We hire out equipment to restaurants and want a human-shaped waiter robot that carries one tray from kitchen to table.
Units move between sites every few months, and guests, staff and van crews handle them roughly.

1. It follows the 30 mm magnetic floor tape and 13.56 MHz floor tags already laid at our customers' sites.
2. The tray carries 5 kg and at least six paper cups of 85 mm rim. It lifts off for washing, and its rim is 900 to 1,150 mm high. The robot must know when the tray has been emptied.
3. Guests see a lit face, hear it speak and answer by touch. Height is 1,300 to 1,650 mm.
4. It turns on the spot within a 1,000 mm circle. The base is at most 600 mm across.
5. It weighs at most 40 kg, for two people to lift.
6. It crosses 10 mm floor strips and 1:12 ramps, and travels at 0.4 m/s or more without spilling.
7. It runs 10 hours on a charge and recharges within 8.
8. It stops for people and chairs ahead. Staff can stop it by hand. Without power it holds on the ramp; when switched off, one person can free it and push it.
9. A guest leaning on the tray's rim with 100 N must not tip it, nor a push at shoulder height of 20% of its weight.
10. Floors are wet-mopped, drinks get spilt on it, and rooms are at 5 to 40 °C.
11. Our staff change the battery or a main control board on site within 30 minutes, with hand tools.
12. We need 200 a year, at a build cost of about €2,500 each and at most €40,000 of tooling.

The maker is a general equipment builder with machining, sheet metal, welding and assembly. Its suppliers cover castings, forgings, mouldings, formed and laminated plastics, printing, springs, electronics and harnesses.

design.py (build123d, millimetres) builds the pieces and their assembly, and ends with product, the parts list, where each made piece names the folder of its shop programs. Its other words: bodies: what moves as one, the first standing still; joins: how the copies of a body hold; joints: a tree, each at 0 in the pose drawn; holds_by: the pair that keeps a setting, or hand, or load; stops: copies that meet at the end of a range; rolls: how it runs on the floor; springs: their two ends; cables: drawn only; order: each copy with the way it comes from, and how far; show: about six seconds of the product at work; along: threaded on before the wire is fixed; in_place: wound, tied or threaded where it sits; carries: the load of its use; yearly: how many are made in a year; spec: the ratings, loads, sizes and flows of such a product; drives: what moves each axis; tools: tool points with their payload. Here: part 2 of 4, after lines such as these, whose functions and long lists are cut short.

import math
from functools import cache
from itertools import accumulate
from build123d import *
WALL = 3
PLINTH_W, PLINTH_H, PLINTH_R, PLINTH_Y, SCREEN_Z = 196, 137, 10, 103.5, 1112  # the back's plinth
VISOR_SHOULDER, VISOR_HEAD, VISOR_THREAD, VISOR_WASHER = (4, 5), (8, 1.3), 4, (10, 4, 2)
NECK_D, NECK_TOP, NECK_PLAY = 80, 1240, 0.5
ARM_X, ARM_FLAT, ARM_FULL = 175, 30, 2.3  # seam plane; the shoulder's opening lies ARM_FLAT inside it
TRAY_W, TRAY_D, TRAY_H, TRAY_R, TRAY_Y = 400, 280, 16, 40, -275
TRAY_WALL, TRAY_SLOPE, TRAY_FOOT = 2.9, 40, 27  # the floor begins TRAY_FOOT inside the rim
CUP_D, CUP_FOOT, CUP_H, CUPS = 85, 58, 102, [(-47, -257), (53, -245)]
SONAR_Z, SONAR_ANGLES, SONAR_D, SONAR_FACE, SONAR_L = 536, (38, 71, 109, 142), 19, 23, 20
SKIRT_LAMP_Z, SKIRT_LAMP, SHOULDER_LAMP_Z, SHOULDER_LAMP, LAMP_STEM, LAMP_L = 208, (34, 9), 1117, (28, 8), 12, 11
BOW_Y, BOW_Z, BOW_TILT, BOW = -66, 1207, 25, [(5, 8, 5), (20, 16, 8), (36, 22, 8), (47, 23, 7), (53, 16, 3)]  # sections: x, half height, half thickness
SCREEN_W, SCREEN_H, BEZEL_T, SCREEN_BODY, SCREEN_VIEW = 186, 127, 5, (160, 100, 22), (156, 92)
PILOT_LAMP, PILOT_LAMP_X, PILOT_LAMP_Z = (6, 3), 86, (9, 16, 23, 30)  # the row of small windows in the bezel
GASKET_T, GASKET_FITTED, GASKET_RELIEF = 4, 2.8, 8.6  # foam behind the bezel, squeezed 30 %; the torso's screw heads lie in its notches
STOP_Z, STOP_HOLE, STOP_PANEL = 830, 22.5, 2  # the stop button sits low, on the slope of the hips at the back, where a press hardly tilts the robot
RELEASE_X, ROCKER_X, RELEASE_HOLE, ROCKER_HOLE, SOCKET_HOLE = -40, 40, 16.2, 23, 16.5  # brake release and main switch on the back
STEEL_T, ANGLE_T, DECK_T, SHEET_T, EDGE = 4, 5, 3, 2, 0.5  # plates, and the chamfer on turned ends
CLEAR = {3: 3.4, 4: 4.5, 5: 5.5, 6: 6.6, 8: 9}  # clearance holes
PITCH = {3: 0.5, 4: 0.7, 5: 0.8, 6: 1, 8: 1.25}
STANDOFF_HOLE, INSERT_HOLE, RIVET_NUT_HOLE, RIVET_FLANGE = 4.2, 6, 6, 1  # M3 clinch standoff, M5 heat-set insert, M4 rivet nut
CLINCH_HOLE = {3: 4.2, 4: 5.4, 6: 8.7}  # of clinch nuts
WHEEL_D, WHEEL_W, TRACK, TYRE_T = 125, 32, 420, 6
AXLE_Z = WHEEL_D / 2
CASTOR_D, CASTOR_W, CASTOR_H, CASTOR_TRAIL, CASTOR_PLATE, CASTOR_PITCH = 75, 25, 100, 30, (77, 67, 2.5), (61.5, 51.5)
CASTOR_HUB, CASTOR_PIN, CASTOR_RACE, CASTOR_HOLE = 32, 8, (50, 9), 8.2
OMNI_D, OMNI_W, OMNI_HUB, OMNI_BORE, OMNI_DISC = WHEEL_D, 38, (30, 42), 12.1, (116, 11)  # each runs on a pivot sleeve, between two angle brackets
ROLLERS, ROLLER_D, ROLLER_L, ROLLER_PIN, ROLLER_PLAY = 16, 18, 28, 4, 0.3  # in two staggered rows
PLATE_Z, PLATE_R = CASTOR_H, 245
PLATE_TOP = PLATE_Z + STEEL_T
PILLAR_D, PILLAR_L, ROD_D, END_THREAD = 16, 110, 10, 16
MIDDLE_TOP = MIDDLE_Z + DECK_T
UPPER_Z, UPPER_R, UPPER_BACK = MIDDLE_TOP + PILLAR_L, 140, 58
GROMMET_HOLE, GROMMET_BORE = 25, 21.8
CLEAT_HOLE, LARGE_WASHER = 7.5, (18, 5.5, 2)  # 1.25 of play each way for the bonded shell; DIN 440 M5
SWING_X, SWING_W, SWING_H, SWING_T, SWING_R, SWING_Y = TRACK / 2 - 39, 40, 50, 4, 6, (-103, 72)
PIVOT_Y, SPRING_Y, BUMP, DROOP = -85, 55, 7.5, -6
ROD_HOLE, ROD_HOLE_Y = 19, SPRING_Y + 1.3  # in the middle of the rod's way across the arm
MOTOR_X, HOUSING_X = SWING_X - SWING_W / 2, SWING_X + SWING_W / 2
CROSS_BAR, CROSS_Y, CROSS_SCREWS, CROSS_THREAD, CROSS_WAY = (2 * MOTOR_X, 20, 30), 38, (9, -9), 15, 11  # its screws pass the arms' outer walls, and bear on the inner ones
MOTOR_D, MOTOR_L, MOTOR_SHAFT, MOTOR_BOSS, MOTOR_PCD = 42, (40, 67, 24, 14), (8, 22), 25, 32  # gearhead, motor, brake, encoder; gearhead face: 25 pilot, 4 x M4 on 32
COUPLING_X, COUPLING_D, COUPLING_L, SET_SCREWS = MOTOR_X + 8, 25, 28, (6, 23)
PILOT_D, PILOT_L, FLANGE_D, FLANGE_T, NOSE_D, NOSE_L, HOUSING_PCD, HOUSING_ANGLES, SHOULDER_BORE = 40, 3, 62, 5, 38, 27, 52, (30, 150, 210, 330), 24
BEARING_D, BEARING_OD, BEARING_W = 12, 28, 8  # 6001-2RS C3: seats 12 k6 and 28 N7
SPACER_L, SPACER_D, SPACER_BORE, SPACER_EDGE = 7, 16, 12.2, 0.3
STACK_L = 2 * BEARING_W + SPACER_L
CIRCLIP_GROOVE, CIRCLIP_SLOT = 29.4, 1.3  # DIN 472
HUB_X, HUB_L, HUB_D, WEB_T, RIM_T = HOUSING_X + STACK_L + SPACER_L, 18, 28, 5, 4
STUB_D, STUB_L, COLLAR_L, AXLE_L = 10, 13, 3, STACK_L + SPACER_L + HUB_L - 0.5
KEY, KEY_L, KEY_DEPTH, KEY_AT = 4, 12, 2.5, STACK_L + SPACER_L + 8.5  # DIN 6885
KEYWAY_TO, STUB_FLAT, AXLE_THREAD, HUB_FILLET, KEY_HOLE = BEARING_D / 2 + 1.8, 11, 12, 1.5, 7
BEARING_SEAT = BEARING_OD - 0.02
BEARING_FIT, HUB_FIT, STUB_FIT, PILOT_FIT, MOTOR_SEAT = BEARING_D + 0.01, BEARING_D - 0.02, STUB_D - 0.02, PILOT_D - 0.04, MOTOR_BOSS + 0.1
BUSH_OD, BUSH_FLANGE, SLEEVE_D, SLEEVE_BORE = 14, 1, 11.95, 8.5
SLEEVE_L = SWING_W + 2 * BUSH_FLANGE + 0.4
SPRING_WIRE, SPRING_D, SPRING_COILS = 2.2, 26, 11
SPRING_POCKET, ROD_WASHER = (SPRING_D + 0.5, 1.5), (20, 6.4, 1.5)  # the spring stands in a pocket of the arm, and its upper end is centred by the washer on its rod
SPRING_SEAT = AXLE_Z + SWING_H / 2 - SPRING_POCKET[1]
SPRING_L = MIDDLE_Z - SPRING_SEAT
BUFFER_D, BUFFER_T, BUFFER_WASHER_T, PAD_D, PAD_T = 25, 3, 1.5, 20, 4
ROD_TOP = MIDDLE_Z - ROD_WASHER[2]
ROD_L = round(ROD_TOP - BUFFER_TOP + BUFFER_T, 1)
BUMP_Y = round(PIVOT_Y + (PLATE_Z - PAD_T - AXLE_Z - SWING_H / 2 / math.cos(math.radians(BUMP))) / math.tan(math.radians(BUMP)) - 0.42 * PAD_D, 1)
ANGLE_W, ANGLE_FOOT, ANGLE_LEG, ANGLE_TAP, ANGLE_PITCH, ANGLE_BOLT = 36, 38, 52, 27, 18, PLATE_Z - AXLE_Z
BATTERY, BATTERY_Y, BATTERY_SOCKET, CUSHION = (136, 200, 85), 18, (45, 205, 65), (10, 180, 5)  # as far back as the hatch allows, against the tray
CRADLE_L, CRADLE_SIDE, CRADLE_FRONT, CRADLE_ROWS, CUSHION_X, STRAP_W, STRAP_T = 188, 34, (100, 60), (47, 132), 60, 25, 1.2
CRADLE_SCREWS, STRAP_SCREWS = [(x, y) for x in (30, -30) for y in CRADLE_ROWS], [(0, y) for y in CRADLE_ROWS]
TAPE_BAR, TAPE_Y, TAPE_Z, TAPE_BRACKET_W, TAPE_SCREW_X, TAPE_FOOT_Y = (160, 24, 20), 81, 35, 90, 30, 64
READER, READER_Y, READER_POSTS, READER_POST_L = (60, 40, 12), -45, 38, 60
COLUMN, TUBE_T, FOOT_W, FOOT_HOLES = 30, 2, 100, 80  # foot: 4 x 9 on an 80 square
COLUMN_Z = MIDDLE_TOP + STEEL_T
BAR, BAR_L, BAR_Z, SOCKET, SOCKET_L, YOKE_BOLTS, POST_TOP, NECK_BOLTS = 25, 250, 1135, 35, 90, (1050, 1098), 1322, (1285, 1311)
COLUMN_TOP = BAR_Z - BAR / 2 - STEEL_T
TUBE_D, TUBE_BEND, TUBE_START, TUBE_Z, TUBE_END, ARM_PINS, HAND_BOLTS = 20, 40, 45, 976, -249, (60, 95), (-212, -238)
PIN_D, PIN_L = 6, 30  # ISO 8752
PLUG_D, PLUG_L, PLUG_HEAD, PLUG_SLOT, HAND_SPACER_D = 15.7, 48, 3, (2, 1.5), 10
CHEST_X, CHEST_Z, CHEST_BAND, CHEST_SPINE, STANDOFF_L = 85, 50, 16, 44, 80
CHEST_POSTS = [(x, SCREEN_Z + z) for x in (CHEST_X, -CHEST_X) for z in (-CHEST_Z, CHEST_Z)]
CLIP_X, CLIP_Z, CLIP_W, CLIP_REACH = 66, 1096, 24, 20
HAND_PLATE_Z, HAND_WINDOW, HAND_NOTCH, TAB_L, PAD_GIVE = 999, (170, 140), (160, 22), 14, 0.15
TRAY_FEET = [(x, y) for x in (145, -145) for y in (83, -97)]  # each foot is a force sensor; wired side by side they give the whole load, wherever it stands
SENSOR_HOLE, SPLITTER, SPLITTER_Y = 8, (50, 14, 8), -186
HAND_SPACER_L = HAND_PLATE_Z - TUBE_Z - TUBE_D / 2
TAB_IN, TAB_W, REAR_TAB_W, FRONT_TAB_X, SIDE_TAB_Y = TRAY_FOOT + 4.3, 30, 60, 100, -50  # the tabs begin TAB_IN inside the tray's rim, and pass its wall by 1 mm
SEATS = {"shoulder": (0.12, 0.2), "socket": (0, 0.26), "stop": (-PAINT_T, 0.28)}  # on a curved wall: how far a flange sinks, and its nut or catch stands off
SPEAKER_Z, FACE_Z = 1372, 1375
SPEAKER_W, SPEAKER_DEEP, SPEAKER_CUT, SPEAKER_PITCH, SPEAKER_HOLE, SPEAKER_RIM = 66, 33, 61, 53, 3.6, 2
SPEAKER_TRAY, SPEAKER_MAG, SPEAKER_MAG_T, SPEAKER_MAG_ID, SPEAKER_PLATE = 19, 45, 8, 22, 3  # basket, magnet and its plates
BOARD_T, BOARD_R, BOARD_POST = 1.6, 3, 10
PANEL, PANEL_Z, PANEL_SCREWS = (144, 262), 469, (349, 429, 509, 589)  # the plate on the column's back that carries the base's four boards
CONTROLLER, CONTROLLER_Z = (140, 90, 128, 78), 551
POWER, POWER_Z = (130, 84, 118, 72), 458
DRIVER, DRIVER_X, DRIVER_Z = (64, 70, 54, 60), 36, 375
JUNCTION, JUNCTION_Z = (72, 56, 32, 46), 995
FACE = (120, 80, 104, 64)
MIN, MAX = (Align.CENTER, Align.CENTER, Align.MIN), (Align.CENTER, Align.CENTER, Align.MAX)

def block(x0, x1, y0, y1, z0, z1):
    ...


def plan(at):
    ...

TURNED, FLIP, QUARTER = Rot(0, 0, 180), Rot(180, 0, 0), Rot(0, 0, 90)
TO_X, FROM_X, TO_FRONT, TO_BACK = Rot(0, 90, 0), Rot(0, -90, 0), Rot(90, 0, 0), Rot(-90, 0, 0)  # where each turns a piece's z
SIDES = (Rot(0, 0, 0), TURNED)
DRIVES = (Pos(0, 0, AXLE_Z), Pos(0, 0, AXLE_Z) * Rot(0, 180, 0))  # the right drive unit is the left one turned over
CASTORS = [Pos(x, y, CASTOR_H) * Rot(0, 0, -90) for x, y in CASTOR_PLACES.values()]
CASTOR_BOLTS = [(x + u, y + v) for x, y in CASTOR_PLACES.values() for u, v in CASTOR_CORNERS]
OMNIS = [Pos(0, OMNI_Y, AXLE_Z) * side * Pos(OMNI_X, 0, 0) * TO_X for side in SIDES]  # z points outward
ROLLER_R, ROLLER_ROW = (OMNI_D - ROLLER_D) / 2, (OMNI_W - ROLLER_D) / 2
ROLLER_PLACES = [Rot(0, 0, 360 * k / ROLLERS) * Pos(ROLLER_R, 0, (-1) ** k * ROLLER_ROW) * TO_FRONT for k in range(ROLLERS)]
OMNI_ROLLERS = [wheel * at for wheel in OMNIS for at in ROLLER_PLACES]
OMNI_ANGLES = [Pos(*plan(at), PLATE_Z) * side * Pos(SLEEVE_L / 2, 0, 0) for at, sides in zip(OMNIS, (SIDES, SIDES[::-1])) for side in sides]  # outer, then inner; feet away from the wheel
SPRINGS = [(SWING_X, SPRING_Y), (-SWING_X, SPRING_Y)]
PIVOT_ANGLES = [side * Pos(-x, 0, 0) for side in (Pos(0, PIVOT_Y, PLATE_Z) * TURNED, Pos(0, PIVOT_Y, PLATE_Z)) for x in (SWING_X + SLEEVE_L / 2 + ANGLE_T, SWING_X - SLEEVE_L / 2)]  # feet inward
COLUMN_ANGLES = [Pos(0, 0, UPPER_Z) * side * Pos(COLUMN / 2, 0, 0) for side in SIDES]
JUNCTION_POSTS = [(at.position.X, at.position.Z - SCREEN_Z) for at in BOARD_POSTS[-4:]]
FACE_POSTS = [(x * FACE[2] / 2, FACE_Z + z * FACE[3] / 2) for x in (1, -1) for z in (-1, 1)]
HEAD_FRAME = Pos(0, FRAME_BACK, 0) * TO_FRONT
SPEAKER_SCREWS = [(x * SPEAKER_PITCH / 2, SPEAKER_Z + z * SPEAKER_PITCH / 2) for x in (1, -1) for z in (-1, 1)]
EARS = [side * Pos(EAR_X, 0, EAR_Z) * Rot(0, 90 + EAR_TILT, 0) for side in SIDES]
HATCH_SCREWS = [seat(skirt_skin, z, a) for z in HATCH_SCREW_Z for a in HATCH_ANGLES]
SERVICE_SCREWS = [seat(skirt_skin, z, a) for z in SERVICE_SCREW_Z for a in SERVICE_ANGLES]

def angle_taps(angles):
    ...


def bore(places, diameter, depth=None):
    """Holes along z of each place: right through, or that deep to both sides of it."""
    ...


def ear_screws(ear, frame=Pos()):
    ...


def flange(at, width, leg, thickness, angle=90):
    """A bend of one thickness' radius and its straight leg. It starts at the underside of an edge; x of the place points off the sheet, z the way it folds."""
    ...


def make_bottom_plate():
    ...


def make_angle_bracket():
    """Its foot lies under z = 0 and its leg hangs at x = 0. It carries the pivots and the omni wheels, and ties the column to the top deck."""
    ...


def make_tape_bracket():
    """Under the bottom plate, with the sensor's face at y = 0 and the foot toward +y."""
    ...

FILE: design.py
def make_chest_plate():
    with BuildPart() as plate:
        with BuildSketch() as outline:
            with Locations((0, CHEST_Z), (0, -CHEST_Z)):
                Rectangle(2 * CHEST_X + CHEST_BAND, CHEST_BAND)
            with Locations((0, CHEST_Z)):
                Rectangle(CHEST_SPINE, SCREEN_Z + CHEST_Z - JUNCTION_Z + JUNCTION[1] / 2 + 3, align=(Align.CENTER, Align.MAX))
            fillet(outline.vertices().filter_by(lambda v: v.Y < -CHEST_Z - CHEST_BAND or abs(v.X) > CHEST_X), 3)
            fillet(outline.vertices().filter_by(lambda v: abs(v.Y) < CHEST_Z and abs(v.X) < CHEST_SPINE), 12)
        extrude(amount=DECK_T)
        bore([(x, z - SCREEN_Z) for x, z in CHEST_POSTS], CLEAR[4])
        bore([(0, z - SCREEN_Z) for z in YOKE_BOLTS], CLEAR[8])
        bore(JUNCTION_POSTS, STANDOFF_HOLE)
    return plate.part


def make_screen_clip():
    """Its foot lies on the screen's back at z = 0, and its leg presses on the inside of the plinth, drawing the bezel into the gasket."""
    leg = flange(Pos(CLIP_REACH - 2 * SHEET_T, 0, SHEET_T) * FLIP, CLIP_W, SCREEN_BODY[2] - GASKET_FITTED - WALL - SHEET_T, SHEET_T)
    with BuildPart() as clip:
        add([block(-8, CLIP_REACH - 2 * SHEET_T, -CLIP_W / 2, CLIP_W / 2, 0, SHEET_T), leg])
        fillet(clip.edges().filter_by(Axis.Z).group_by(Axis.X)[0], 4)
        Hole(CLEAR[4] / 2)
    return clip.part


def make_hand_plate():
    wide, deep = TRAY_W / 2 - TAB_IN, TRAY_D / 2 - TAB_IN
    tabs = [flange(QUARTER * Pos(deep, 0), REAR_TAB_W, TAB_L, DECK_T, TRAY_SLOPE)]
    tabs += [flange(Pos(0, SIDE_TAB_Y) * side * Pos(wide, 0), TAB_W, TAB_L, DECK_T, TRAY_SLOPE) for side in SIDES]
    tabs += [flange(TURNED * QUARTER * Pos(deep, s * FRONT_TAB_X), TAB_W, TAB_L, DECK_T, TRAY_SLOPE) for s in (1, -1)]
    with BuildPart() as plate:
        with BuildSketch():
            RectangleRounded(2 * wide, 2 * deep, 15)
            with Locations((0, sum(HAND_BOLTS) / 2 - TRAY_Y)):
                RectangleRounded(2 * ARM_X + 24, 56, 8)
            RectangleRounded(*HAND_WINDOW, 20, mode=Mode.SUBTRACT)
            with Locations((0, -deep)):
                RectangleRounded(HAND_NOTCH[0], 2 * HAND_NOTCH[1], 10, mode=Mode.SUBTRACT)  # between its front tabs the plate hides under the tray
        extrude(amount=DECK_T)
        add(tabs)  # they locate the tray on all four sides, and the front pair catches it when a guest leans on the rim
        bore([(x, y - TRAY_Y) for x in (ARM_X, -ARM_X) for y in HAND_BOLTS], CLEAR[5])
        bore(TRAY_FEET, SENSOR_HOLE)
    return plate.part


def make_head_frame():
    """Upright on the back of the neck post: x across, y up, z forward."""
    lie = HEAD_FRAME.inverse()
    ears = [Plane((lie * ear * Pos(0, 0, -WALL - 2 * SHEET_T)).position, Plane(lie * ear).z_dir, (0, 0, 1)) for ear in EARS]
    ears = [Location(ear.offset(-ear.origin.Z)) for ear in ears]
    low, high = [plan(ears[0] * Pos(0, s * 28)) for s in (-1, 1)]
    edge = [(36, NECK_TOP + 0.5), (36, NECK_TOP + 32), (low[0] - 14, low[1]), low, high, (high[0] - 14, high[1]), (64, FACE_Z + 42)]
    wings = [flange(ear, 56, 32, SHEET_T) for ear in ears]
    with BuildPart() as frame:
        with BuildSketch():
            Polygon(*edge, *[(-x, y) for x, y in edge[::-1]], align=None)
        extrude(amount=SHEET_T)
        add(wings)
        bore([(0, SPEAKER_Z)], SPEAKER_CUT)
        bore([(0, z) for z in NECK_BOLTS], CLINCH_HOLE[6])
        bore(FACE_POSTS, CLEAR[4])
        bore(SPEAKER_SCREWS, CLINCH_HOLE[3])
        bore([at for ear in EARS for at in ear_screws(ear, HEAD_FRAME)], CLINCH_HOLE[4], 8)
    return frame.part


# ================================================================ tubes
def square_tube(side, length, holes=(), cross=(), hole=CLEAR[8]):
    """Along z from 0, with holes along y and along x at those heights."""
    with BuildPart() as tube:
        with BuildSketch():
            RectangleRounded(side, side, 1.5 * TUBE_T)
            RectangleRounded(side - 2 * TUBE_T, side - 2 * TUBE_T, 0.5 * TUBE_T, mode=Mode.SUBTRACT)
        extrude(amount=length)
        bore([Pos(0, 0, z) * TO_FRONT for z in holes] + [Pos(0, 0, z) * TO_X for z in cross], hole)
    return tube.part


COLUMN_HOLES = [z - COLUMN_Z for z in YOKE_BOLTS], [UPPER_Z - ANGLE_BOLT - COLUMN_Z]
COLUMN_TAPS = [z - COLUMN_Z for z in PANEL_SCREWS]
SOCKET_HOLES = [z - COLUMN_TOP + SOCKET_L for z in YOKE_BOLTS]
BAR_HOLES = [BAR_L / 2 + s * x for s in (1, -1) for x in ARM_PINS]
POST_HOLES = [z - BAR_Z - BAR / 2 for z in NECK_BOLTS]
HEAD_WAY = 11
PLUG_HOLES = [y - TUBE_END for y in HAND_BOLTS]


def make_column():
    blank = square_tube(COLUMN, COLUMN_TOP - COLUMN_Z, *COLUMN_HOLES, hole=SLEEVE_BORE)
    with BuildPart() as column:
        add(blank)
        bore([Pos(0, COLUMN / 2, z) * TO_BACK for z in COLUMN_TAPS], 4, 2 * TUBE_T)  # tapped M4 in the back wall
    return column.part


def make_yoke_socket():
    return square_tube(SOCKET, SOCKET_L, SOCKET_HOLES, hole=SLEEVE_BORE)


def make_shoulder_bar():
    return square_tube(BAR, BAR_L, BAR_HOLES, hole=PIN_D)


def make_neck_post():
    blank = square_tube(BAR, POST_TOP - BAR_Z - BAR / 2, POST_HOLES, hole=CLEAR[6])
    with BuildPart() as post:
        add(blank)
        bore([Pos(0, -BAR / 2, z) * TO_FRONT for z in POST_HOLES], HEAD_WAY, 2 * TUBE_T)  # the bolts' heads bear on the back wall
    return post.part


@cache
def make_left_arm_tube():
    with BuildPart() as tube:
        with BuildLine() as path:
            FilletPolyline((TUBE_START, 0, BAR_Z), (ARM_X, 0, BAR_Z), (ARM_X, 0, TUBE_Z), (ARM_X, TUBE_END, TUBE_Z), radius=TUBE_BEND)
        with BuildSketch(Plane((TUBE_START, 0, BAR_Z), (0, 1, 0), (1, 0, 0))):
            Circle(TUBE_D / 2)
            Circle(TUBE_D / 2 - TUBE_T, mode=Mode.SUBTRACT)
        sweep(path=path.wire())
        bore([Pos(x, 0, BAR_Z) * TO_FRONT for x in ARM_PINS], PIN_D)
        bore([(ARM_X, y, TUBE_Z + TUBE_D / 2) for y in HAND_BOLTS], CLEAR[5], 2 * TUBE_T)
    return tube.part


def make_right_arm_tube():
    return mirror(make_left_arm_tube(), Plane.YZ)


def make_hand_plug():
    """The nut of the hand's screws. Its head stops on the arm tube's end at z = 0; it is turned by its slot until the holes line up, and bonded."""
    with BuildPart() as plug:
        Cylinder(PLUG_D / 2, PLUG_L, align=MIN)
        Cylinder(TUBE_D / 2, PLUG_HEAD, align=MAX)
        chamfer(rims(plug, (PLUG_D, PLUG_L), (TUBE_D, -PLUG_HEAD)), EDGE)
        with Locations((0, 0, -PLUG_HEAD)):
            Box(PLUG_SLOT[0], TUBE_D, PLUG_SLOT[1], align=MIN, mode=Mode.SUBTRACT)
        bore([Pos(0, 0, z) * TO_FRONT for z in PLUG_HOLES], 5)  # tapped M5
    return plug.part


def make_hand_spacer():
    return ring(HAND_SPACER_D, CLEAR[5], HAND_SPACER_L, SPACER_EDGE)


# ================================================================ drive unit
def motor_holes():
    return PolarLocations(MOTOR_PCD / 2, 4, 45, rotate=False).local_locations


def housing_holes():
    return [Pos(HOUSING_PCD / 2 * math.sin(math.radians(a)), HOUSING_PCD / 2 * math.cos(math.radians(a))) for a in HOUSING_ANGLES]


def cross_holes():
    return [Pos(z, CROSS_Y) for z in CROSS_SCREWS]


def make_swing_arm():
    """About the wheel's axis; alike above and below it, so that it serves both sides."""
    inner, outer = Pos(-SWING_W / 2, 0, 0) * TO_X, Pos(SWING_W / 2, 0, 0) * TO_X
    with BuildPart() as arm:
        with BuildSketch(Plane.XZ.offset(-SWING_Y[1])):
            RectangleRounded(SWING_W, SWING_H, SWING_R)
            RectangleRounded(SWING_W - 2 * SWING_T, SWING_H - 2 * SWING_T, SWING_R - SWING_T, mode=Mode.SUBTRACT)
        extrude(amount=SWING_Y[1] - SWING_Y[0])
        bore([inner], MOTOR_SEAT, 5)
        bore([inner * at for at in motor_holes()], CLEAR[4], 5)
        bore([outer], PILOT_D, 5)
        bore([outer * at for at in housing_holes()], 4, 5)  # tapped M4
        bore([Pos(0, PIVOT_Y, 0) * TO_X], BUSH_OD)
        bore([(0, SPRING_Y, s * SWING_H / 2) for s in (1, -1)], *SPRING_POCKET)
        bore([(0, ROD_HOLE_Y)], ROD_HOLE)
        bore([inner * at for at in cross_holes()], CLEAR[6], 5)
        bore([outer * at for at in cross_holes()], CROSS_WAY, 5)
        bore([(COUPLING_X + x - SWING_X, 0) for x in SET_SCREWS], KEY_HOLE)  # ways to the coupling's set screws
    return arm.part


def make_cross_bar():
    """It joins the swing arms to one carriage, so that the load goes over to the outer wheel when the robot is pushed from the side."""
    hole = end_hole(6, CROSS_THREAD, CROSS_BAR[0] / 2)
    with BuildPart() as bar:
        Box(*CROSS_BAR)
        add([Pos(0, 0, z) * turn * hole for z in CROSS_SCREWS for turn in (TO_X, FROM_X)], mode=Mode.SUBTRACT)
    return bar.part


def turned(profile):
    """A solid of revolution about z through (radius, z) corners."""
    with BuildPart() as part:
        with BuildSketch(Plane.XZ):
            Polygon(*profile, align=None)
        revolve(axis=Axis.Z)
    return part.part


def rims(part, *places):
    """The circular edges at those (diameter, z)."""
    return part.edges().filter_by(GeomType.CIRCLE).filter_by(lambda e: any(abs(2 * e.radius - d) < 0.05 and abs(e.arc_center.Z - z) < 0.01 for d, z in places))


def make_bearing_housing():
    """z = 0 is the flange's seat on the swing arm, and the floor of the bearing bore."""
    with BuildPart() as housing:
        Cylinder(PILOT_FIT / 2, PILOT_L, align=MAX)
        Cylinder(FLANGE_D / 2, FLANGE_T, align=MIN)
        Cylinder(NOSE_D / 2, NOSE_L, align=MIN)
        Cylinder(BEARING_SEAT / 2, NOSE_L, align=MIN, mode=Mode.SUBTRACT)
        Hole(SHOULDER_BORE / 2)
        with Locations((0, 0, STACK_L)):
            Cylinder(CIRCLIP_GROOVE / 2, CIRCLIP_SLOT, align=MIN, mode=Mode.SUBTRACT)
        chamfer(rims(housing, (PILOT_D, -PILOT_L), (NOSE_D, NOSE_L), (BEARING_OD, NOSE_L), (FLANGE_D, FLANGE_T)), EDGE)
        bore(housing_holes(), CLEAR[4])
    return housing.part


def make_axle():
    """z = 0 is the shoulder under the inner bearing."""
    end = -COLLAR_L - STUB_L
    with BuildPart() as axle:
        Cylinder(SPACER_D / 2, COLLAR_L, align=MAX)
        Cylinder(STUB_FIT / 2, -end, align=MAX)
        Cylinder(BEARING_FIT / 2, STACK_L, align=MIN)
        Cylinder(HUB_FIT / 2, AXLE_L, align=MIN)
        chamfer(rims(axle, (STUB_D, end), (BEARING_D, AXLE_L)), EDGE)
        add(end_hole(5, AXLE_THREAD, AXLE_L), mode=Mode.SUBTRACT)
        add(block(STUB_D / 2 - 1, STUB_D, -STUB_D, STUB_D, end, end + STUB_FLAT), mode=Mode.SUBTRACT)  # flat for the set screw
        with BuildSketch(Plane.YZ.offset(BEARING_D / 2 - KEY_DEPTH)):
            with Locations((0, KEY_AT)):
                SlotOverall(KEY_L, KEY, rotation=90)
        extrude(amount=KEY, mode=Mode.SUBTRACT)
    return axle.part


def end_hole(d, thread, z):
    """A blind tapped hole down from z, with its deeper core hole and the drill's point."""
    core, deep = (d - PITCH[d]) / 2, thread + 3 * PITCH[d]
    return turned([(0, z), (d / 2, z), (d / 2, z - thread), (core, z - thread), (core, z - deep), (0, z - deep - 0.6 * core)])


def tapped_bar(d, length):
    hole = end_hole(6, END_THREAD, length)
    with BuildPart() as bar:
        Cylinder(d / 2, length, align=MIN)
        chamfer(bar.edges().filter_by(GeomType.CIRCLE), EDGE)
        add([hole, hole.mirror(Plane.XY.offset(length / 2))], mode=Mode.SUBTRACT)
    return bar.part


def make_pillar():
    return tapped_bar(PILLAR_D, PILLAR_L)

def make_spring_rod():
    return tapped_bar(ROD_D, ROD_L)


def ring(outside, inside, length, edge=0):
    with BuildPart() as part:
        Cylinder(outside / 2, length, align=MIN)
        if edge:
            chamfer(part.edges().filter_by(GeomType.CIRCLE), edge)
        Hole(inside / 2)
    return part.part


def make_axle_spacer():
    return ring(SPACER_D, SPACER_BORE, SPACER_L, SPACER_EDGE)


def make_pivot_sleeve():
    return ring(SLEEVE_D, SLEEVE_BORE, SLEEVE_L, EDGE)


def make_spring():
    return ring(SPRING_D, SPRING_D - 2 * SPRING_WIRE, SPRING_L)


def make_droop_buffer():
    return ring(BUFFER_D, ROD_D + 0.2, BUFFER_T)


def make_battery_cushion():
    with BuildPart() as cushion:
        with BuildSketch():
            RectangleRounded(*CUSHION[:2], 3)
        extrude(amount=CUSHION[2])
    return cushion.part


RIM_D = WHEEL_D - 2 * TYRE_T


def make_wheel_hub():
    """Dished over the bearings. z = 0 is the web's inner face."""
    with BuildPart() as hub:
        with Locations((0, 0, WEB_T)):
            Cylinder(RIM_D / 2, WHEEL_W, align=MAX)
        Cylinder(RIM_D / 2 - RIM_T, WHEEL_W, align=MAX, mode=Mode.SUBTRACT)
        Cylinder(HUB_D / 2, HUB_L, align=MIN)
        Hole(BEARING_D / 2)
        fillet(rims(hub, (HUB_D, WEB_T), (RIM_D - 2 * RIM_T, 0)), HUB_FILLET)
        chamfer(rims(hub, (RIM_D, WEB_T), (RIM_D, WEB_T - WHEEL_W), (HUB_D, HUB_L), (BEARING_D, 0)), EDGE)
        add(block(0, KEYWAY_TO, -KEY / 2, KEY / 2, 0, HUB_L), mode=Mode.SUBTRACT)  # keyway
    return hub.part


def make_tyre():
    with BuildPart() as tyre:
        Cylinder(WHEEL_D / 2, WHEEL_W)
        fillet(tyre.edges().filter_by(GeomType.CIRCLE), 3)
        Hole(RIM_D / 2 + 0.05)
    return tyre.part


# ================================================================ circuit boards
def bare_board(size, hole=3.2):
    with BuildPart() as board:
        with BuildSketch():
            RectangleRounded(*size[:2], BOARD_R)
            with GridLocations(*size[2:], 2, 2):
                Circle(hole / 2, mode=Mode.SUBTRACT)
        extrude(amount=BOARD_T)
    return board.part


def make_controller_board():
    return bare_board(CONTROLLER)


def make_power_board():
    return bare_board(POWER)


def make_motor_driver():
    return bare_board(DRIVER)


def make_junction_board():
    return bare_board(JUNCTION)


def make_face_board():
    return bare_board(FACE, 4.3)


# ================================================================ bought: fasteners
def hexagon(flats, z, height):
    with BuildPart() as prism:
        with BuildSketch(Plane.XY.offset(z)):
            RegularPolygon(flats / 2, 6, major_radius=False)
        extrude(amount=height)
    return prism.part


def shank(d, length):
    tip = min(0.12 * d, 0.6)
    return [(d / 2, 0), (d / 2, tip - length), (d / 2 - tip, -length), (0, -length)]


def make_cap_screw(d, length):
    """ISO 4762"""
    head, key = {3: (5.5, 2.5), 4: (7, 3), 5: (8.5, 4), 6: (10, 5), 8: (13, 6)}[d]
    with BuildPart() as screw:
        add(turned([(0, d), (head / 2 - 0.1 * d, d), (head / 2, 0.9 * d), (head / 2, 0), *shank(d, length)]))
        add(hexagon(key, 0.45 * d, d), mode=Mode.SUBTRACT)
    return screw.part


def make_button_screw(d, length):
    """ISO 7380"""
    head, high, key = {3: (5.7, 1.65, 2), 4: (7.6, 2.2, 2.5), 5: (9.5, 2.75, 3), 6: (10.5, 3.3, 4), 8: (14, 4.4, 5)}[d]
    with BuildPart() as screw:
        with BuildSketch(Plane.XZ):
            with BuildLine():
                body = Polyline((head / 2, 0.15 * high), (head / 2, 0), *shank(d, length), (0, high), (0.22 * head, high))
                RadiusArc(body @ 1, body @ 0, 0.55 * head)
            make_face()
        revolve(axis=Axis.Z)
        add(hexagon(key, 0.35 * high, d), mode=Mode.SUBTRACT)
    return screw.part


def make_shoulder_screw():
    """The shoulder's end is z = 0."""
    (d, length), (head, high) = VISOR_SHOULDER, VISOR_HEAD
    with BuildPart() as screw:
        add(turned([(0, length + high), (head / 2, length + high), (head / 2, length), (d / 2, length), (d / 2, 0), *shank(3, VISOR_THREAD)]))
        chamfer(rims(screw, (head, length + high)), EDGE)
        add(hexagon(2, length + high - 2, 2), mode=Mode.SUBTRACT)
    return screw.part


def make_set_screw():
    """ISO 4026 M4 x 8"""
    with BuildPart() as screw:
        add(turned([(0, 0), *shank(4, 8)]))
        add(hexagon(2, -2.3, 3), mode=Mode.SUBTRACT)
    return screw.part


def make_nut(d, flats, high, collar=0):
    with BuildPart() as nut:
        add(hexagon(flats, 0, high))
        if collar:
            with Locations((0, 0, high)):
                Cone(0.47 * flats, 0.4 * flats, collar, align=MIN)
        Hole(d / 2)
    return nut.part


def make_lock_nut():
    """ISO 7040 M8"""
    return make_nut(8, 13, 6.8, 2.4)


def make_spring_pin():
    """ISO 8752, down from z = 0; the slot faces -y."""
    with BuildPart() as pin:
        Cylinder(PIN_D / 2, PIN_L, align=MAX)
        chamfer(pin.edges().filter_by(GeomType.CIRCLE), 1.3, 0.6)
        Hole(PIN_D / 2 - 1.2)
        Box(0.72, PIN_D, PIN_L, align=(Align.CENTER, Align.MAX, Align.MAX), mode=Mode.SUBTRACT)
    return pin.part


def make_standoff(length):
    """Hexagon, M4 in both ends."""
    with BuildPart() as standoff:
        add(hexagon(7, 0, length))
        with Locations((0, 0, 0), (0, 0, length)):
            Cylinder(2, 20, mode=Mode.SUBTRACT)
    return standoff.part


def make_clinch_nut(d):
    body, high = {3: (6.3, 1.5), 4: (7.9, 2), 6: (11, 4)}[d]
    return turned([(d / 2, -0.9), (CLINCH_HOLE[d] / 2, -0.9), (CLINCH_HOLE[d] / 2, 0), (body / 2, 0), (body / 2, high), (d / 2, high)])


def make_insert(d, length):
    return turned([(d / 2, 0), (d / 2 + 0.5, 0), (d / 2 + 0.5, -length), (d / 2, -length)])


def make_rivet_nut():
    return turned([(2.35, RIVET_FLANGE), (4.5, RIVET_FLANGE), (4.5, 0), (2.95, 0), (2.95, -9.6), (2.55, -10), (2, -10), (2, -5.5), (2.35, -5.5)])


def make_rubber_foot(d):
    return turned([(0, 0), (d / 2, 0), (0.42 * d, -PAD_T), (0, -PAD_T)])


def make_grommet(panel):
    """A snap bushing: two sprung fingers catch under the panel."""
    hole, way = GROMMET_HOLE / 2 - 0.1, GROMMET_BORE / 2
    with BuildPart() as grommet:
        add(turned([(way, 0.8), (way + 0.8, 1.6), (hole + 2, 1.6), (hole + 2, 0), (hole, 0), (hole, -10), (way, -10)]))
        add(turned([(way + 0.5, -panel), (hole + 0.6, -panel), (hole, -panel - 4), (way + 0.5, -panel - 4)]) & block(-20, 20, -3, 3, -10, 0))
        with Locations((0, 3.5, 0), (0, -3.5, 0)):
            Box(40, 1, 10, align=MAX, mode=Mode.SUBTRACT)
    return grommet.part


def make_cable_tie():
    """Round the column and the two looms on its back."""
    corners = [(15, 14), (10, 21.2), (-10, 21.2), (-15, 14), (-15, -13), (-13, -15), (13, -15), (15, -13)]
    with BuildPart() as tie:
        with BuildSketch():
            inside = Polygon(*corners, align=None)
            offset(amount=1.2)
            add(inside, mode=Mode.SUBTRACT)
            with Locations((15.5, 0)):
                Rectangle(5, 7, align=(Align.MIN, Align.CENTER))
        extrude(amount=4.8)
    return tie.part


# ================================================================ bought: drive
def make_gear_motor():
    """The gearhead's face is z = 0; motor, brake and encoder lie behind it, with the eight-way socket toward -y."""
    gear, can, brake, cap = accumulate(MOTOR_L)
    r = MOTOR_D / 2
    with BuildPart() as motor:
        add(turned([(0, 2.5), (MOTOR_BOSS / 2, 2.5), (MOTOR_BOSS / 2, 0), (r - 0.4, 0), (r, -0.4), (r, 0.4 - gear), (r - 0.6, -gear), (r - 0.1, -0.4 - gear),
                    (r - 0.1, 1.2 - can), (r - 1, -can), (r - 1, -brake), (r - 2, -brake), (r - 2, 1 - cap), (r - 3, -cap), (0, -cap)]))
        add(block(-8, 8, -26, 0, 3 - cap, -3 - brake))
        bore(motor_holes(), 4, 8)
        bore([(0, 0)], MOTOR_SHAFT[0] + 0.2, 8)
    return motor.part


def make_motor_shaft():
    d, length = MOTOR_SHAFT
    with BuildPart() as shaft:
        add(turned([(0, -8), (d / 2, -8), (d / 2, length - 0.4), (d / 2 - 0.4, length), (0, length)]))
        add(block(d / 2 - 1, d, -d, d, length - 16, length), mode=Mode.SUBTRACT)
    return shaft.part


def make_coupling():
    r, middle = COUPLING_D / 2, 15
    with BuildPart() as coupling:
        add(turned([(MOTOR_SHAFT[0] / 2, 0), (r - 0.5, 0), (r, 0.5), (r, 11), (r - 1, 11), (r - 1, 18), (r, 18), (r, COUPLING_L - 0.5), (r - 0.5, COUPLING_L),
                    (STUB_D / 2, COUPLING_L), (STUB_D / 2, middle), (MOTOR_SHAFT[0] / 2, middle)]))
        bore([Pos(r, 0, z) * TO_X for z in SET_SCREWS], 4, r)
    return coupling.part


def make_inner_ring():
    return ring(17.1, BEARING_D, BEARING_W)


def make_outer_ring():
    return ring(BEARING_OD, 17.3, BEARING_W, 0.3)


def make_circlip():
    with BuildPart() as clip:
        with BuildSketch():
            Circle(CIRCLIP_GROOVE / 2)
            with Locations((0, -0.6)):
                Circle(CIRCLIP_GROOVE / 2 - 2.3, mode=Mode.SUBTRACT)
            with Locations((4.7, -11.2), (-4.7, -11.2)):
                Circle(2.3)
                Circle(1, mode=Mode.SUBTRACT)
            Rectangle(5.4, CIRCLIP_GROOVE, align=(Align.CENTER, Align.MAX), mode=Mode.SUBTRACT)
        extrude(amount=1.2)
    return clip.part


def make_key():
    with BuildPart() as key:
        with BuildSketch():
            SlotOverall(KEY_L, KEY)
        extrude(amount=KEY)
    return key.part


def make_pivot_bush():
    return turned([(6, BUSH_FLANGE), (10, BUSH_FLANGE), (10, 0), (BUSH_OD / 2, 0), (BUSH_OD / 2, -7.2), (BUSH_OD / 2 - 0.45, -8), (6, -8)])


def make_castor_plate():
    (length, width, t), (race, high) = CASTOR_PLATE, CASTOR_RACE
    pin, crown = CASTOR_PIN / 2 + 1, -2 * t - high - 0.2
    with BuildPart() as plate:
        with BuildSketch():
            RectangleRounded(length, width, 6)
            with GridLocations(*CASTOR_PITCH, 2, 2):
                Circle(CASTOR_HOLE / 2, mode=Mode.SUBTRACT)
        extrude(amount=-t)
        add(turned([(0, -t), (0.36 * race, -t), (0.46 * race, -t - 4), (pin, -t - 4), (pin, crown), (pin + 2.4, crown), (pin, crown - 2.4), (0, crown - 2.4)]))  # upper race and king pin
    return plate.part


CASTOR_AXLE = Pos(-CASTOR_TRAIL, 0, CASTOR_D / 2 - CASTOR_H) * TO_FRONT


def make_castor_fork():
    t, (race, high) = CASTOR_PLATE[2], CASTOR_RACE
    top, nut = -t - high, 0.65 * CASTOR_PIN
    with BuildPart() as fork:
        with BuildSketch(Plane.YZ):
            with Locations((0, top - CASTOR_H)):
                RectangleRounded(CASTOR_HUB + 2 * t, 2 * CASTOR_H, 2.5 * t)
                RectangleRounded(CASTOR_HUB, 2 * CASTOR_H - 2 * t, 1.5 * t, mode=Mode.SUBTRACT)
        extrude(amount=CASTOR_D, both=True)
        with BuildSketch(Plane.XZ):
            with Locations((-CASTOR_TRAIL, CASTOR_D / 2 - CASTOR_H)):
                Circle(1.3 * CASTOR_PIN)
            with Locations((0, top - high / 2)):
                Rectangle(race, high)
            make_hull()
        extrude(amount=CASTOR_D, both=True, mode=Mode.INTERSECT)
        with Locations((0, 0, top)):
            Cone(race / 2, 0.46 * race, high / 2, align=MIN)  # lower race
            Cylinder(CASTOR_PIN / 2 + 1.1, 3 * high, mode=Mode.SUBTRACT)
        with Locations(CASTOR_AXLE):
            Cylinder(CASTOR_PIN / 2, CASTOR_HUB + 2 * t + 1.6 * CASTOR_PIN)
        add([CASTOR_AXLE * hexagon(1.6 * CASTOR_PIN, z, nut) for z in (CASTOR_HUB / 2 + t, -CASTOR_HUB / 2 - t - nut)])
    return fork.part


def make_castor_wheel():
    with BuildPart() as wheel:
        with Locations(CASTOR_AXLE):
            Cylinder(CASTOR_D / 2, CASTOR_W)
        fillet(wheel.edges().filter_by(GeomType.CIRCLE), 4)
        with Locations(*[CASTOR_AXLE * Pos(0, 0, s * CASTOR_W / 2) for s in (1, -1)]):
            Cylinder(0.38 * CASTOR_D, 1.5, mode=Mode.SUBTRACT)
            Cylinder(0.33 * CASTOR_D, 0.6 * CASTOR_W, mode=Mode.SUBTRACT)
        with Locations(CASTOR_AXLE):
            Cylinder(CASTOR_PIN + 1.2, CASTOR_HUB - 0.4)
            Hole(CASTOR_PIN / 2 + 0.1)
    return wheel.part


def make_omni_wheel():
    """The wheel's body about z, with a pocket and a pin for each roller."""
    with BuildPart() as wheel:
        Cylinder(OMNI_HUB[0] / 2, OMNI_HUB[1])
        with Locations((0, 0, ROLLER_ROW), (0, 0, -ROLLER_ROW)):
            Cylinder(OMNI_DISC[0] / 2, OMNI_DISC[1])
        with Locations(*ROLLER_PLACES):
            Box(ROLLER_D + 2, ROLLER_D, ROLLER_L + 2 * ROLLER_PLAY, mode=Mode.SUBTRACT)
            Cylinder(ROLLER_PIN / 2, ROLLER_L + 2 * ROLLER_PLAY)
        Hole(OMNI_BORE / 2)
        chamfer(rims(wheel, *[(OMNI_BORE, s * OMNI_HUB[1] / 2) for s in (1, -1)]), EDGE)
    return wheel.part


def make_omni_roller():
    """A barrel about z, whose flank lies on the wheel's circle."""
    half = ROLLER_L / 2
    end = math.sqrt((OMNI_D / 2) ** 2 - half**2) - ROLLER_R
    with BuildPart() as roller:
        with BuildSketch(Plane.XZ):
            with BuildLine():
                ends = Polyline((end, half), (0, half), (0, -half), (end, -half))
                ThreePointArc(ends @ 1, (ROLLER_D / 2, 0), ends @ 0)
            make_face()
        revolve(axis=Axis.Z)
        Hole(ROLLER_PIN / 2 + 0.1)
    return roller.part


# ================================================================ bought: supply, sensors and fittings
def make_battery():
    with BuildPart() as pack:
        Box(*BATTERY, align=(Align.CENTER, Align.MIN, Align.MIN))
        fillet(pack.edges().filter_by(Axis.Z), 5)
        with Locations(BATTERY_SOCKET):
            Box(16, 10, 9, align=MAX)  # keyed XT60 socket with its angled plug, facing the hatch
    return pack.part


def make_battery_strap():
    """Screwed to the cradle's floor, round its front wall and the pack, with the buckle at the hatch."""
    with BuildPart() as strap:
        with BuildSketch(Plane.YZ):
            with Locations((BATTERY_Y + (BATTERY[1] - SHEET_T) / 2, (STRAP_T + CUSHION[2] + BATTERY[2]) / 2)):
                inside = (BATTERY[1] + SHEET_T, CUSHION[2] + BATTERY[2] - STRAP_T)
                RectangleRounded(inside[0] + 2 * STRAP_T, inside[1] + 2 * STRAP_T, 1.3)
                Rectangle(*inside, mode=Mode.SUBTRACT)
        extrude(amount=STRAP_W / 2, both=True)
        add(block(-16, 16, BATTERY_Y + BATTERY[1] + 0.5, BATTERY_Y + BATTERY[1] + 9, 30, 70))
        bore(STRAP_SCREWS, CLEAR[4], 3)
    return strap.part


def make_tape_sensor():
    """Its mounting face is y = 0."""
    with BuildPart() as sensor:
        Box(*TAPE_BAR, align=(Align.CENTER, Align.MAX, Align.CENTER))
        fillet(sensor.edges().filter_by(Axis.Z), 2)
        bore([Pos(x, 0, 0) * TO_FRONT for x in (TAPE_SCREW_X, -TAPE_SCREW_X)], 4, 10)
    return sensor.part


def make_tag_reader():
    """Its lugs end at z = 0, and the antenna faces the floor."""
    with BuildPart() as reader:
        Box(*READER, align=MAX)
        fillet(reader.edges().filter_by(Axis.Z), 4)
        with BuildSketch():
            SlotCenterToCenter(2 * READER_POSTS, 14)
        extrude(amount=-3)
        bore([(READER_POSTS, 0), (-READER_POSTS, 0)], CLEAR[4])
    return reader.part


def make_sonar():
    with BuildPart() as head:
        Cylinder(SONAR_D / 2, SONAR_L, align=MAX)
        Cone(SONAR_FACE / 2, SONAR_FACE / 2 - 2, 2, align=MIN)
        with BuildSketch(Plane.YZ):
            Polygon((0, -WALL - 0.2), (SONAR_D / 2 + 0.6, -WALL - 0.2), (SONAR_D / 2 - 0.3, -12), (0, -12), align=None)
            mirror(about=Plane.YZ)
        extrude(amount=2, both=True)  # sprung catches
        add(Pos(0, 0, 1.4) * ring(16.5, 15, 1), mode=Mode.SUBTRACT)  # round the membrane
    return head.part


def make_dome_lamp(d, high):
    with BuildPart() as lamp:
        with BuildSketch(Plane.XZ):
            Ellipse(d / 2, high)
            Rectangle(d, d, align=(Align.MIN, Align.MIN), mode=Mode.INTERSECT)
        revolve(axis=Axis.Z)
        Cylinder(LAMP_STEM / 2, LAMP_L, align=MAX)
    return lamp.part


def make_shoulder_lamp():
    """It snaps in from outside, so that it can be changed with the arm closed; its plug passes its hole."""
    dome, wall = make_dome_lamp(*SHOULDER_LAMP), WALL + SEATS["shoulder"][1]
    with BuildPart() as lamp:
        add(dome)
        with BuildSketch(Plane.YZ):
            Polygon((0, -wall), (LAMP_STEM / 2 + 0.6, -wall), (LAMP_STEM / 2 - 0.4, -LAMP_L), (0, -LAMP_L), align=None)
            mirror(about=Plane.YZ)
        extrude(amount=1.5, both=True)  # sprung catches
    return lamp.part


def make_socket_cap():
    """Pushed over the charging socket's nose; z = 0 is the socket's flange."""
    return turned([(7.6, 0), (9.5, 0), (9.5, 5.5), (8.5, 6.5), (0, 6.5), (0, 4.5), (7.6, 4.5)])


def make_charging_socket():
    with BuildPart() as socket:
        add(turned([(0, -14), (8, -14), (8, 0), (10, 0), (10, 2.5), (8, 2.5), (8, 7), (6.6, 7), (6.6, -3), (0, -3)]))
        with Locations((0, 0, -3)):
            with PolarLocations(3.8, 3, 90):
                Cylinder(1, 7, align=MIN)
    return socket.part


def make_screen():
    """The bezel's back is z = 0."""
    with BuildPart() as screen:
        with BuildSketch():
            RectangleRounded(SCREEN_W, SCREEN_H, 6)
        extrude(amount=BEZEL_T)
        fillet(screen.edges().group_by(Axis.Z)[-1], 1.5)
        with BuildSketch(Plane.XY.offset(BEZEL_T)):
            Rectangle(*SCREEN_VIEW)
        extrude(amount=-1.5, taper=45, mode=Mode.SUBTRACT)
        with BuildSketch():
            RectangleRounded(*SCREEN_BODY[:2], 6)
        extrude(amount=-SCREEN_BODY[2])
        with BuildSketch(Plane.XY.offset(BEZEL_T)):
            with Locations(*[(PILOT_LAMP_X, z) for z in PILOT_LAMP_Z]):
                SlotOverall(*PILOT_LAMP)
        extrude(amount=-0.6, mode=Mode.SUBTRACT)
        bore([(x, CLIP_Z - SCREEN_Z, -SCREEN_BODY[2]) for x in (CLIP_X, -CLIP_X)], 4, 8)
    return screen.part


def make_stop_body():
    with BuildPart() as body:
        Cylinder(14.75, 11, align=MIN)
        fillet(body.edges().group_by(Axis.Z)[-1], 1.2)
        Cylinder(11, 13, align=MAX)
        bore([(0, 0, 11)], 18.3, 6)
    return body.part


def make_stop_head():
    with BuildPart() as head:
        with Locations((0, 0, 39)):
            Cylinder(20, 19, align=MAX)
        fillet(head.edges().group_by(Axis.Z)[-1], 9.5)
        fillet(head.edges().group_by(Axis.Z)[0], 1.5)
        with Locations((0, 0, 10.2)):
            Cylinder(9, 20, align=MIN)
    return head.part


def make_stop_nut():
    with BuildPart() as nut:
        with BuildSketch(Plane.XY.offset(-STOP_PANEL)):
            Circle(14.5)
            Circle(11, mode=Mode.SUBTRACT)
            with PolarLocations(14.5, 12):
                Circle(1.45, mode=Mode.SUBTRACT)
        extrude(amount=-6)
    return nut.part


def make_stop_contacts():
    with BuildPart() as contacts:
        add(block(-14.75, 14.75, -14.75, 14.75, -19, -13))
        fillet(contacts.edges().filter_by(Axis.Z), 2)
        with Locations((5, 0, -19), (-5, 0, -19)):
            Box(9.7, 38, 28, align=MAX)  # a block for each channel
        bore([(x, y, -47) for x in (5, -5) for y in (14, -14)], 6.5, 2)  # terminal screws
    return contacts.part


RELEASE_THREAD, RELEASE_PANEL = 16, 2


def make_release_body():
    with BuildPart() as body:
        Cylinder(9, 2, align=MIN)
        chamfer(body.edges().sort_by(Axis.Z)[-1], 0.8)
        Cylinder(RELEASE_THREAD / 2, 15, align=MAX)
        Cylinder(7, 26, align=MAX)
        with Locations((4, 0, -26), (0, 0, -26), (-4, 0, -26)):
            Box(0.5, 2.8, 7, align=MAX)  # solder tabs
        bore([(0, 0, 2)], 12.2, 5.1)
    return body.part


def make_release_button():
    with BuildPart() as button:
        with Locations((0, 0, -0.5)):
            Cylinder(6, 2.8, align=MIN)
        fillet(button.edges().sort_by(Axis.Z)[-1], 0.25)
    return button.part


def make_release_nut():
    with BuildPart() as nut:
        with BuildSketch(Plane.XY.offset(-RELEASE_PANEL)):
            RegularPolygon(9, 6, major_radius=False)
            Circle(RELEASE_THREAD / 2 + 0.04, mode=Mode.SUBTRACT)
        extrude(amount=-3)
    return nut.part


def make_switch_body():
    r = ROCKER_HOLE / 2 - 0.15
    with BuildPart() as body:
        Cylinder(13, 2.2, align=MIN)
        fillet(body.edges().group_by(Axis.Z)[-1], 1.1)
        Cylinder(r, 17, align=MAX)
        with BuildSketch(Plane.XZ):
            Polygon((0, -WALL), (r, -WALL), (r + 0.6, -WALL - 0.2), (r + 0.6, -4), (r + 0.95, -4.2), (r - 0.3, -16), (0, -16), align=None)
            mirror(about=Plane.YZ)
        extrude(amount=2, both=True)  # sprung wings, stepped for the wall's scatter
        Sphere(9.8, mode=Mode.SUBTRACT)
        with Locations((0, 3.5, -17), (0, -3.5, -17)):
            Box(6.3, 0.8, 8, align=MAX)
    return body.part


def make_switch_rocker():
    with BuildPart() as rocker:
        Sphere(9.6)
        with BuildSketch(Plane.YZ):
            Polygon((-10, 2), (0, 2), (10, 5.5), (10, 12), (-10, 12), align=None)
        extrude(amount=10, both=True, mode=Mode.SUBTRACT)
    return rocker.part


def make_speaker_frame():
    """The flange's back is z = 0, and the sound goes to +z."""
    a, b = SPEAKER_CUT / 2 - 1.5, min(SPEAKER_MAG / 2 + 3, SPEAKER_CUT / 2 - 2)
    with BuildPart() as frame:
        with BuildSketch(Plane.XZ):  # 0.8 mm sheet, pressed to a bowl
            with BuildLine():
                Polyline((0, -SPEAKER_TRAY), (b, -SPEAKER_TRAY), (a + 0.9, 0), (a + 0.9, 0.8), (a, 0.8), (b - 0.9, -SPEAKER_TRAY + 0.8), (0, -SPEAKER_TRAY + 0.8), close=True)
            make_face()
        revolve(axis=Axis.Z)
        with PolarLocations((a + b) / 2, 4):
            with Locations((0, 0, -SPEAKER_TRAY * 0.48)):
                Box(12, SPEAKER_CUT * 0.42, SPEAKER_TRAY * 0.5, mode=Mode.SUBTRACT)  # windows behind the cone
        with BuildSketch():
            with BuildSketch(mode=Mode.PRIVATE) as rounds:
                Circle(SPEAKER_W / 2)
                with GridLocations(SPEAKER_PITCH, SPEAKER_PITCH, 2, 2):
                    Circle(SPEAKER_HOLE)
            make_hull(rounds.sketch.edges())
            Circle(a, mode=Mode.SUBTRACT)
            with GridLocations(SPEAKER_PITCH, SPEAKER_PITCH, 2, 2):
                Circle(SPEAKER_HOLE / 2, mode=Mode.SUBTRACT)
        extrude(amount=0.8)
        with Locations((0, 0, -SPEAKER_TRAY), (0, 0, -SPEAKER_TRAY - SPEAKER_PLATE - SPEAKER_MAG_T)):
            Cylinder(SPEAKER_MAG / 2 - 1, SPEAKER_PLATE, align=MAX)
        with Locations((0, 0, -SPEAKER_TRAY)):
            Cylinder(SPEAKER_MAG_ID / 2 - 2, SPEAKER_DEEP - SPEAKER_TRAY, align=MAX)  # the pole
    return frame.part


def make_speaker_magnet():
    with BuildPart() as magnet:
        with Locations((0, 0, -SPEAKER_TRAY - SPEAKER_PLATE)):
            Cylinder(SPEAKER_MAG / 2, SPEAKER_MAG_T, align=MAX)
            Cylinder(SPEAKER_MAG_ID / 2, SPEAKER_MAG_T, align=MAX, mode=Mode.SUBTRACT)
        chamfer(magnet.edges().filter_by(GeomType.CIRCLE), 0.5)
    return magnet.part


def make_speaker_cone():
    a, c, low, roll = SPEAKER_CUT / 2 - 1.5, SPEAKER_MAG_ID / 2 - 1.4, -SPEAKER_TRAY + 2.5, 0.08 * SPEAKER_W
    with BuildPart() as cone:
        with BuildSketch(Plane.XZ):  # edge, half-round roll, cone and dust cap: one curve drawn twice, 0.4 mm apart
            with BuildLine():
                for z in (0.8, 1.2):
                    Line((a + 1.5, z), (a - 0.5, z))
                    ThreePointArc((a - 0.5, z), (a - 0.5 - roll / 2, z + 0.35 * roll), (a - 0.5 - roll, z))
                    Line((a - 0.5 - roll, z), (c, low + z))
                    ThreePointArc((c, low + z), (c / 2, low + z + 0.26 * c), (0, low + z + 0.35 * c))
                Line((a + 1.5, 0.8), (a + 1.5, 1.2))
                Line((0, low + 0.35 * c + 0.8), (0, low + 0.35 * c + 1.2))
            make_face()
        revolve(axis=Axis.Z)
        with BuildSketch(Plane.XY.offset(0.8)):  # the card ring that holds the edge down
            Circle(SPEAKER_W / 2 - 0.5)
            Circle(a + 0.5, mode=Mode.SUBTRACT)
            with GridLocations(SPEAKER_PITCH, SPEAKER_PITCH, 2, 2):
                Circle(SPEAKER_HOLE, mode=Mode.SUBTRACT)
        extrude(amount=1.2)
    return cone.part


def make_speaker_terminals():
    inner = SPEAKER_MAG / 2 - 0.9
    long = min(SPEAKER_CUT / 2 - 0.8, SPEAKER_MAG / 2 + 8) - inner  # so that the tags pass the cut-out
    with BuildPart() as terminals:
        with Locations((0, -inner, -SPEAKER_TRAY)):
            Box(10, 2.8, 1, align=(Align.CENTER, Align.MAX, Align.MAX))  # fibre board under the bowl's floor
        with Locations((-3, -inner, -SPEAKER_TRAY - 1), (3, -inner, -SPEAKER_TRAY - 1)):
            Box(2.4, long, 0.5, align=(Align.CENTER, Align.MAX, Align.MAX))
    return terminals.part


def make_tray_sensor():
    return turned([(0, 0), (11, 0), (11, PAD_T - 1.5), (7, PAD_T - 1.5), (6, PAD_T), (0, PAD_T)])


def make_tray_splitter():
    """Its top sticks under the hand plate."""
    with BuildPart() as splitter:
        Box(*SPLITTER, align=MAX)
        fillet(splitter.edges().filter_by(Axis.Z), 2)
    return splitter.part


def make_bow_tie():
    """About the neck's axis, at the knot's height."""
    bow = Pos(0, BOW_Y, 0) * Rot(-BOW_TILT, 0, 0)
    with BuildPart() as wing:
        for x, high, thick in BOW:
            with BuildSketch(Plane.YZ.offset(x)):
                Ellipse(thick, high)
        loft()
        with Locations(Pos(45, -BOW[2][2] - 3, 0) * TO_X):
            Cone(3.5, 7, 60, mode=Mode.SUBTRACT)  # pleat
    with BuildPart() as knot:
        Box(15, 16, 20)
        fillet(knot.edges(), 4)
    with BuildPart() as tie:
        add([bow * wing.part, bow * wing.part.mirror(Plane.YZ), bow * knot.part])
        add(Pos(0, 0, -1) * ring(NECK_D + 2.4, NECK_D, 12))  # neck band
        add(block(-5, 5, BOW_Y, -NECK_D / 2 - 0.4, 0, 7))
    return tie.part


def make_cup():
    top, foot = CUP_D / 2 - 2.5, CUP_FOOT / 2
    with BuildPart() as cup:
        add(turned([(foot, 0), (top, CUP_H - 1.5), (top - 0.8, CUP_H - 1.5), (foot - 0.1, 6.8), (0, 6.8), (0, 6), (foot - 0.6, 6), (foot - 1.2, 0)]))
        with Locations((0, 0, CUP_H - 1.6)):
            Torus(CUP_D / 2 - 1.7, 1.7)  # rolled rim
    return cup.part


# ================================================================ assembly
def on(points, z, turn=Rot(0, 0, 0)):
    return [Pos(x, y, z) * turn for x, y in points]


def facing(points, y, turn):
    return [Pos(x, y, z) * turn for x, z in points]


def on_axle(x, turn=TO_X, y=0):
    return [drive * Pos(x, y, 0) * turn for drive in DRIVES]


def on_omnis(z, turn=Rot(0, 0, 0)):
    return [wheel * Pos(0, 0, z) * turn for wheel in OMNIS]


def nut_behind(at, kind):
    return at * Pos(0, 0, -WALL - SEATS[kind][1]) * FLIP


BEARING_X = (HOUSING_X, HOUSING_X + BEARING_W + SPACER_L)
SET_SCREW_TOPS = (MOTOR_SHAFT[0] / 2 + 7, STUB_D / 2 + 7)
FOOT_BOLTS = [(x * FOOT_HOLES / 2, y * FOOT_HOLES / 2) for x in (1, -1) for y in (-1, 1)]
READER_SCREWS = [(READER_POSTS, READER_Y), (-READER_POSTS, READER_Y)]
TAPE_MOUNT = Pos(0, -TAPE_Y, 0)
ARM_PIN_PLACES = [(s * x, BAR_Z) for s in (1, -1) for x in ARM_PINS]
HAND_BOLT_PLACES = [(s * ARM_X, y) for s in (1, -1) for y in HAND_BOLTS]
CHEST_Y = SOCKET / 2 + DECK_T
SCREEN_Y = -PLINTH_Y - GASKET_FITTED
SCREEN_BACK = SCREEN_Y + SCREEN_BODY[2]
SPEAKER = Pos(0, BAR / 2 - SPEAKER_RIM, SPEAKER_Z) * TO_BACK * TURNED
ROD_END = ROD_TOP - ROD_L
BACK_SCREWS = [TURNED * at for at in HATCH_SCREWS + SERVICE_SCREWS]
EAR_BOLTS = [at for ear in EARS for at in ear_screws(ear)]

if __name__ == "__main__":
    cap, button = cache(make_cap_screw), cache(make_button_screw)
    lock_nut, standoff, grommet, rubber_foot = make_lock_nut(), cache(make_standoff), cache(make_grommet), cache(make_rubber_foot)

    def each(piece, places):
        return [at * piece for at in places]

    assembly = Compound(children=[
        Pos(0, 0, PLATE_Z) * make_bottom_plate(),  # Bottom plate-1
        *each(make_castor_plate(), CASTORS),  # Castor plate
        *each(make_castor_fork(), CASTORS),  # Castor fork
        *each(make_castor_wheel(), CASTORS),  # Castor wheel
        *each(button(8, 20), on(CASTOR_BOLTS, PLATE_TOP)),  # Castor bolt
        *each(lock_nut, on(CASTOR_BOLTS, CASTOR_H - CASTOR_PLATE[2], FLIP * QUARTER)),  # Castor nut
        *each(make_omni_wheel(), OMNIS),  # Omni wheel
        *each(make_omni_roller(), OMNI_ROLLERS),  # Omni roller
        *each(make_swing_arm(), on_axle(SWING_X, Rot(0, 0, 0))),  # Swing arm
        Pos(0, CROSS_Y, AXLE_Z) * make_cross_bar(),  # Cross bar-1

        *each(cap(6, 16), [at * hole for at in on_axle(MOTOR_X + SWING_T) for hole in cross_holes()]),  # Cross bar screw
        *each(make_pivot_bush(), on_axle(HOUSING_X, TO_X, PIVOT_Y) + on_axle(MOTOR_X, FROM_X, PIVOT_Y)),  # Pivot bush
        *each(make_pivot_sleeve(), on_axle(SWING_X - SLEEVE_L / 2, TO_X, PIVOT_Y) + on_omnis(-SLEEVE_L / 2)),  # Pivot sleeve
        *each(make_angle_bracket(), PIVOT_ANGLES + COLUMN_ANGLES + OMNI_ANGLES),  # Angle bracket
        *each(cap(8, 65), on_axle(SWING_X - SLEEVE_L / 2 - ANGLE_T, FROM_X, PIVOT_Y) + on_omnis(SLEEVE_L / 2 + ANGLE_T)),  # Pivot bolt
        *each(lock_nut, on_axle(SWING_X + SLEEVE_L / 2 + ANGLE_T, TO_X, PIVOT_Y) + on_omnis(-SLEEVE_L / 2 - ANGLE_T, FLIP)),  # Pivot nut
        *each(cap(5, 10), on(angle_taps(PIVOT_ANGLES), PLATE_TOP) + on(angle_taps(COLUMN_ANGLES), UPPER_Z + DECK_T) + on(angle_taps(OMNI_ANGLES), PLATE_TOP)),  # Bracket screw
        *each(make_gear_motor(), on_axle(MOTOR_X)),  # Gear motor
        *each(make_motor_shaft(), on_axle(MOTOR_X)),  # Motor shaft
        *each(button(4, 10), [at * hole for at in on_axle(MOTOR_X + SWING_T) for hole in motor_holes()]),  # Motor screw
        *each(make_coupling(), on_axle(COUPLING_X)),  # Coupling
        *each(make_set_screw(), [at * Pos(top, 0, z) * TO_X for top, z in zip(SET_SCREW_TOPS, SET_SCREWS) for at in on_axle(COUPLING_X)]),  # Set screw
        *each(make_bearing_housing(), on_axle(HOUSING_X)),  # Bearing housing
        *each(cap(4, 10), [at * hole for at in on_axle(HOUSING_X + FLANGE_T) for hole in housing_holes()]),  # Housing screw
        *each(make_outer_ring(), [at for x in BEARING_X for at in on_axle(x)]),  # Bearing outer ring
        *each(make_inner_ring(), [at for x in BEARING_X for at in on_axle(x)]),  # Bearing inner ring
        *each(make_axle_spacer(), [at for x in BEARING_X for at in on_axle(x + BEARING_W)]),  # Axle spacer
        *each(make_circlip(), on_axle(HOUSING_X + STACK_L)),  # Circlip
        *each(make_axle(), on_axle(HOUSING_X)),  # Axle
        *each(make_key(), [at * Pos(BEARING_D / 2 - KEY_DEPTH, 0, KEY_AT) * TO_X for at in on_axle(HOUSING_X)]),  # Key
        *each(make_wheel_hub(), on_axle(HUB_X)),  # Wheel hub
        *each(make_tyre(), on_axle(TRACK / 2)),  # Tyre
        *each(ring(*LARGE_WASHER), on_axle(HUB_X + HUB_L)),  # Wheel washer
        *each(cap(5, 12), on_axle(HUB_X + HUB_L + LARGE_WASHER[2])),  # Wheel screw
        *each(make_spring(), on(SPRINGS, SPRING_SEAT)),  # Spring
        *each(make_spring_rod(), on(SPRINGS, ROD_END)),  # Spring rod
        *each(ring(*ROD_WASHER), on(SPRINGS, ROD_TOP)),  # Rod washer
        *each(make_droop_buffer(), on(SPRINGS, ROD_END)),  # Droop buffer
        *each(ring(BUFFER_D, 6.4, BUFFER_WASHER_T), on(SPRINGS, ROD_END - BUFFER_WASHER_T)),  # Buffer washer
        *each(cap(6, 16), on(SPRINGS, MIDDLE_TOP) + on(SPRINGS, ROD_END - BUFFER_WASHER_T, FLIP)),  # Rod screw
        *each(rubber_foot(PAD_D), on([(SWING_X, BUMP_Y), (-SWING_X, BUMP_Y)], PLATE_Z)),  # Bump pad
        TAPE_MOUNT * Pos(0, 0, PLATE_Z) * make_tape_bracket(),  # Tape bracket-1
        TAPE_MOUNT * Pos(0, 0, TAPE_Z) * make_tape_sensor(),  # Tape sensor-1
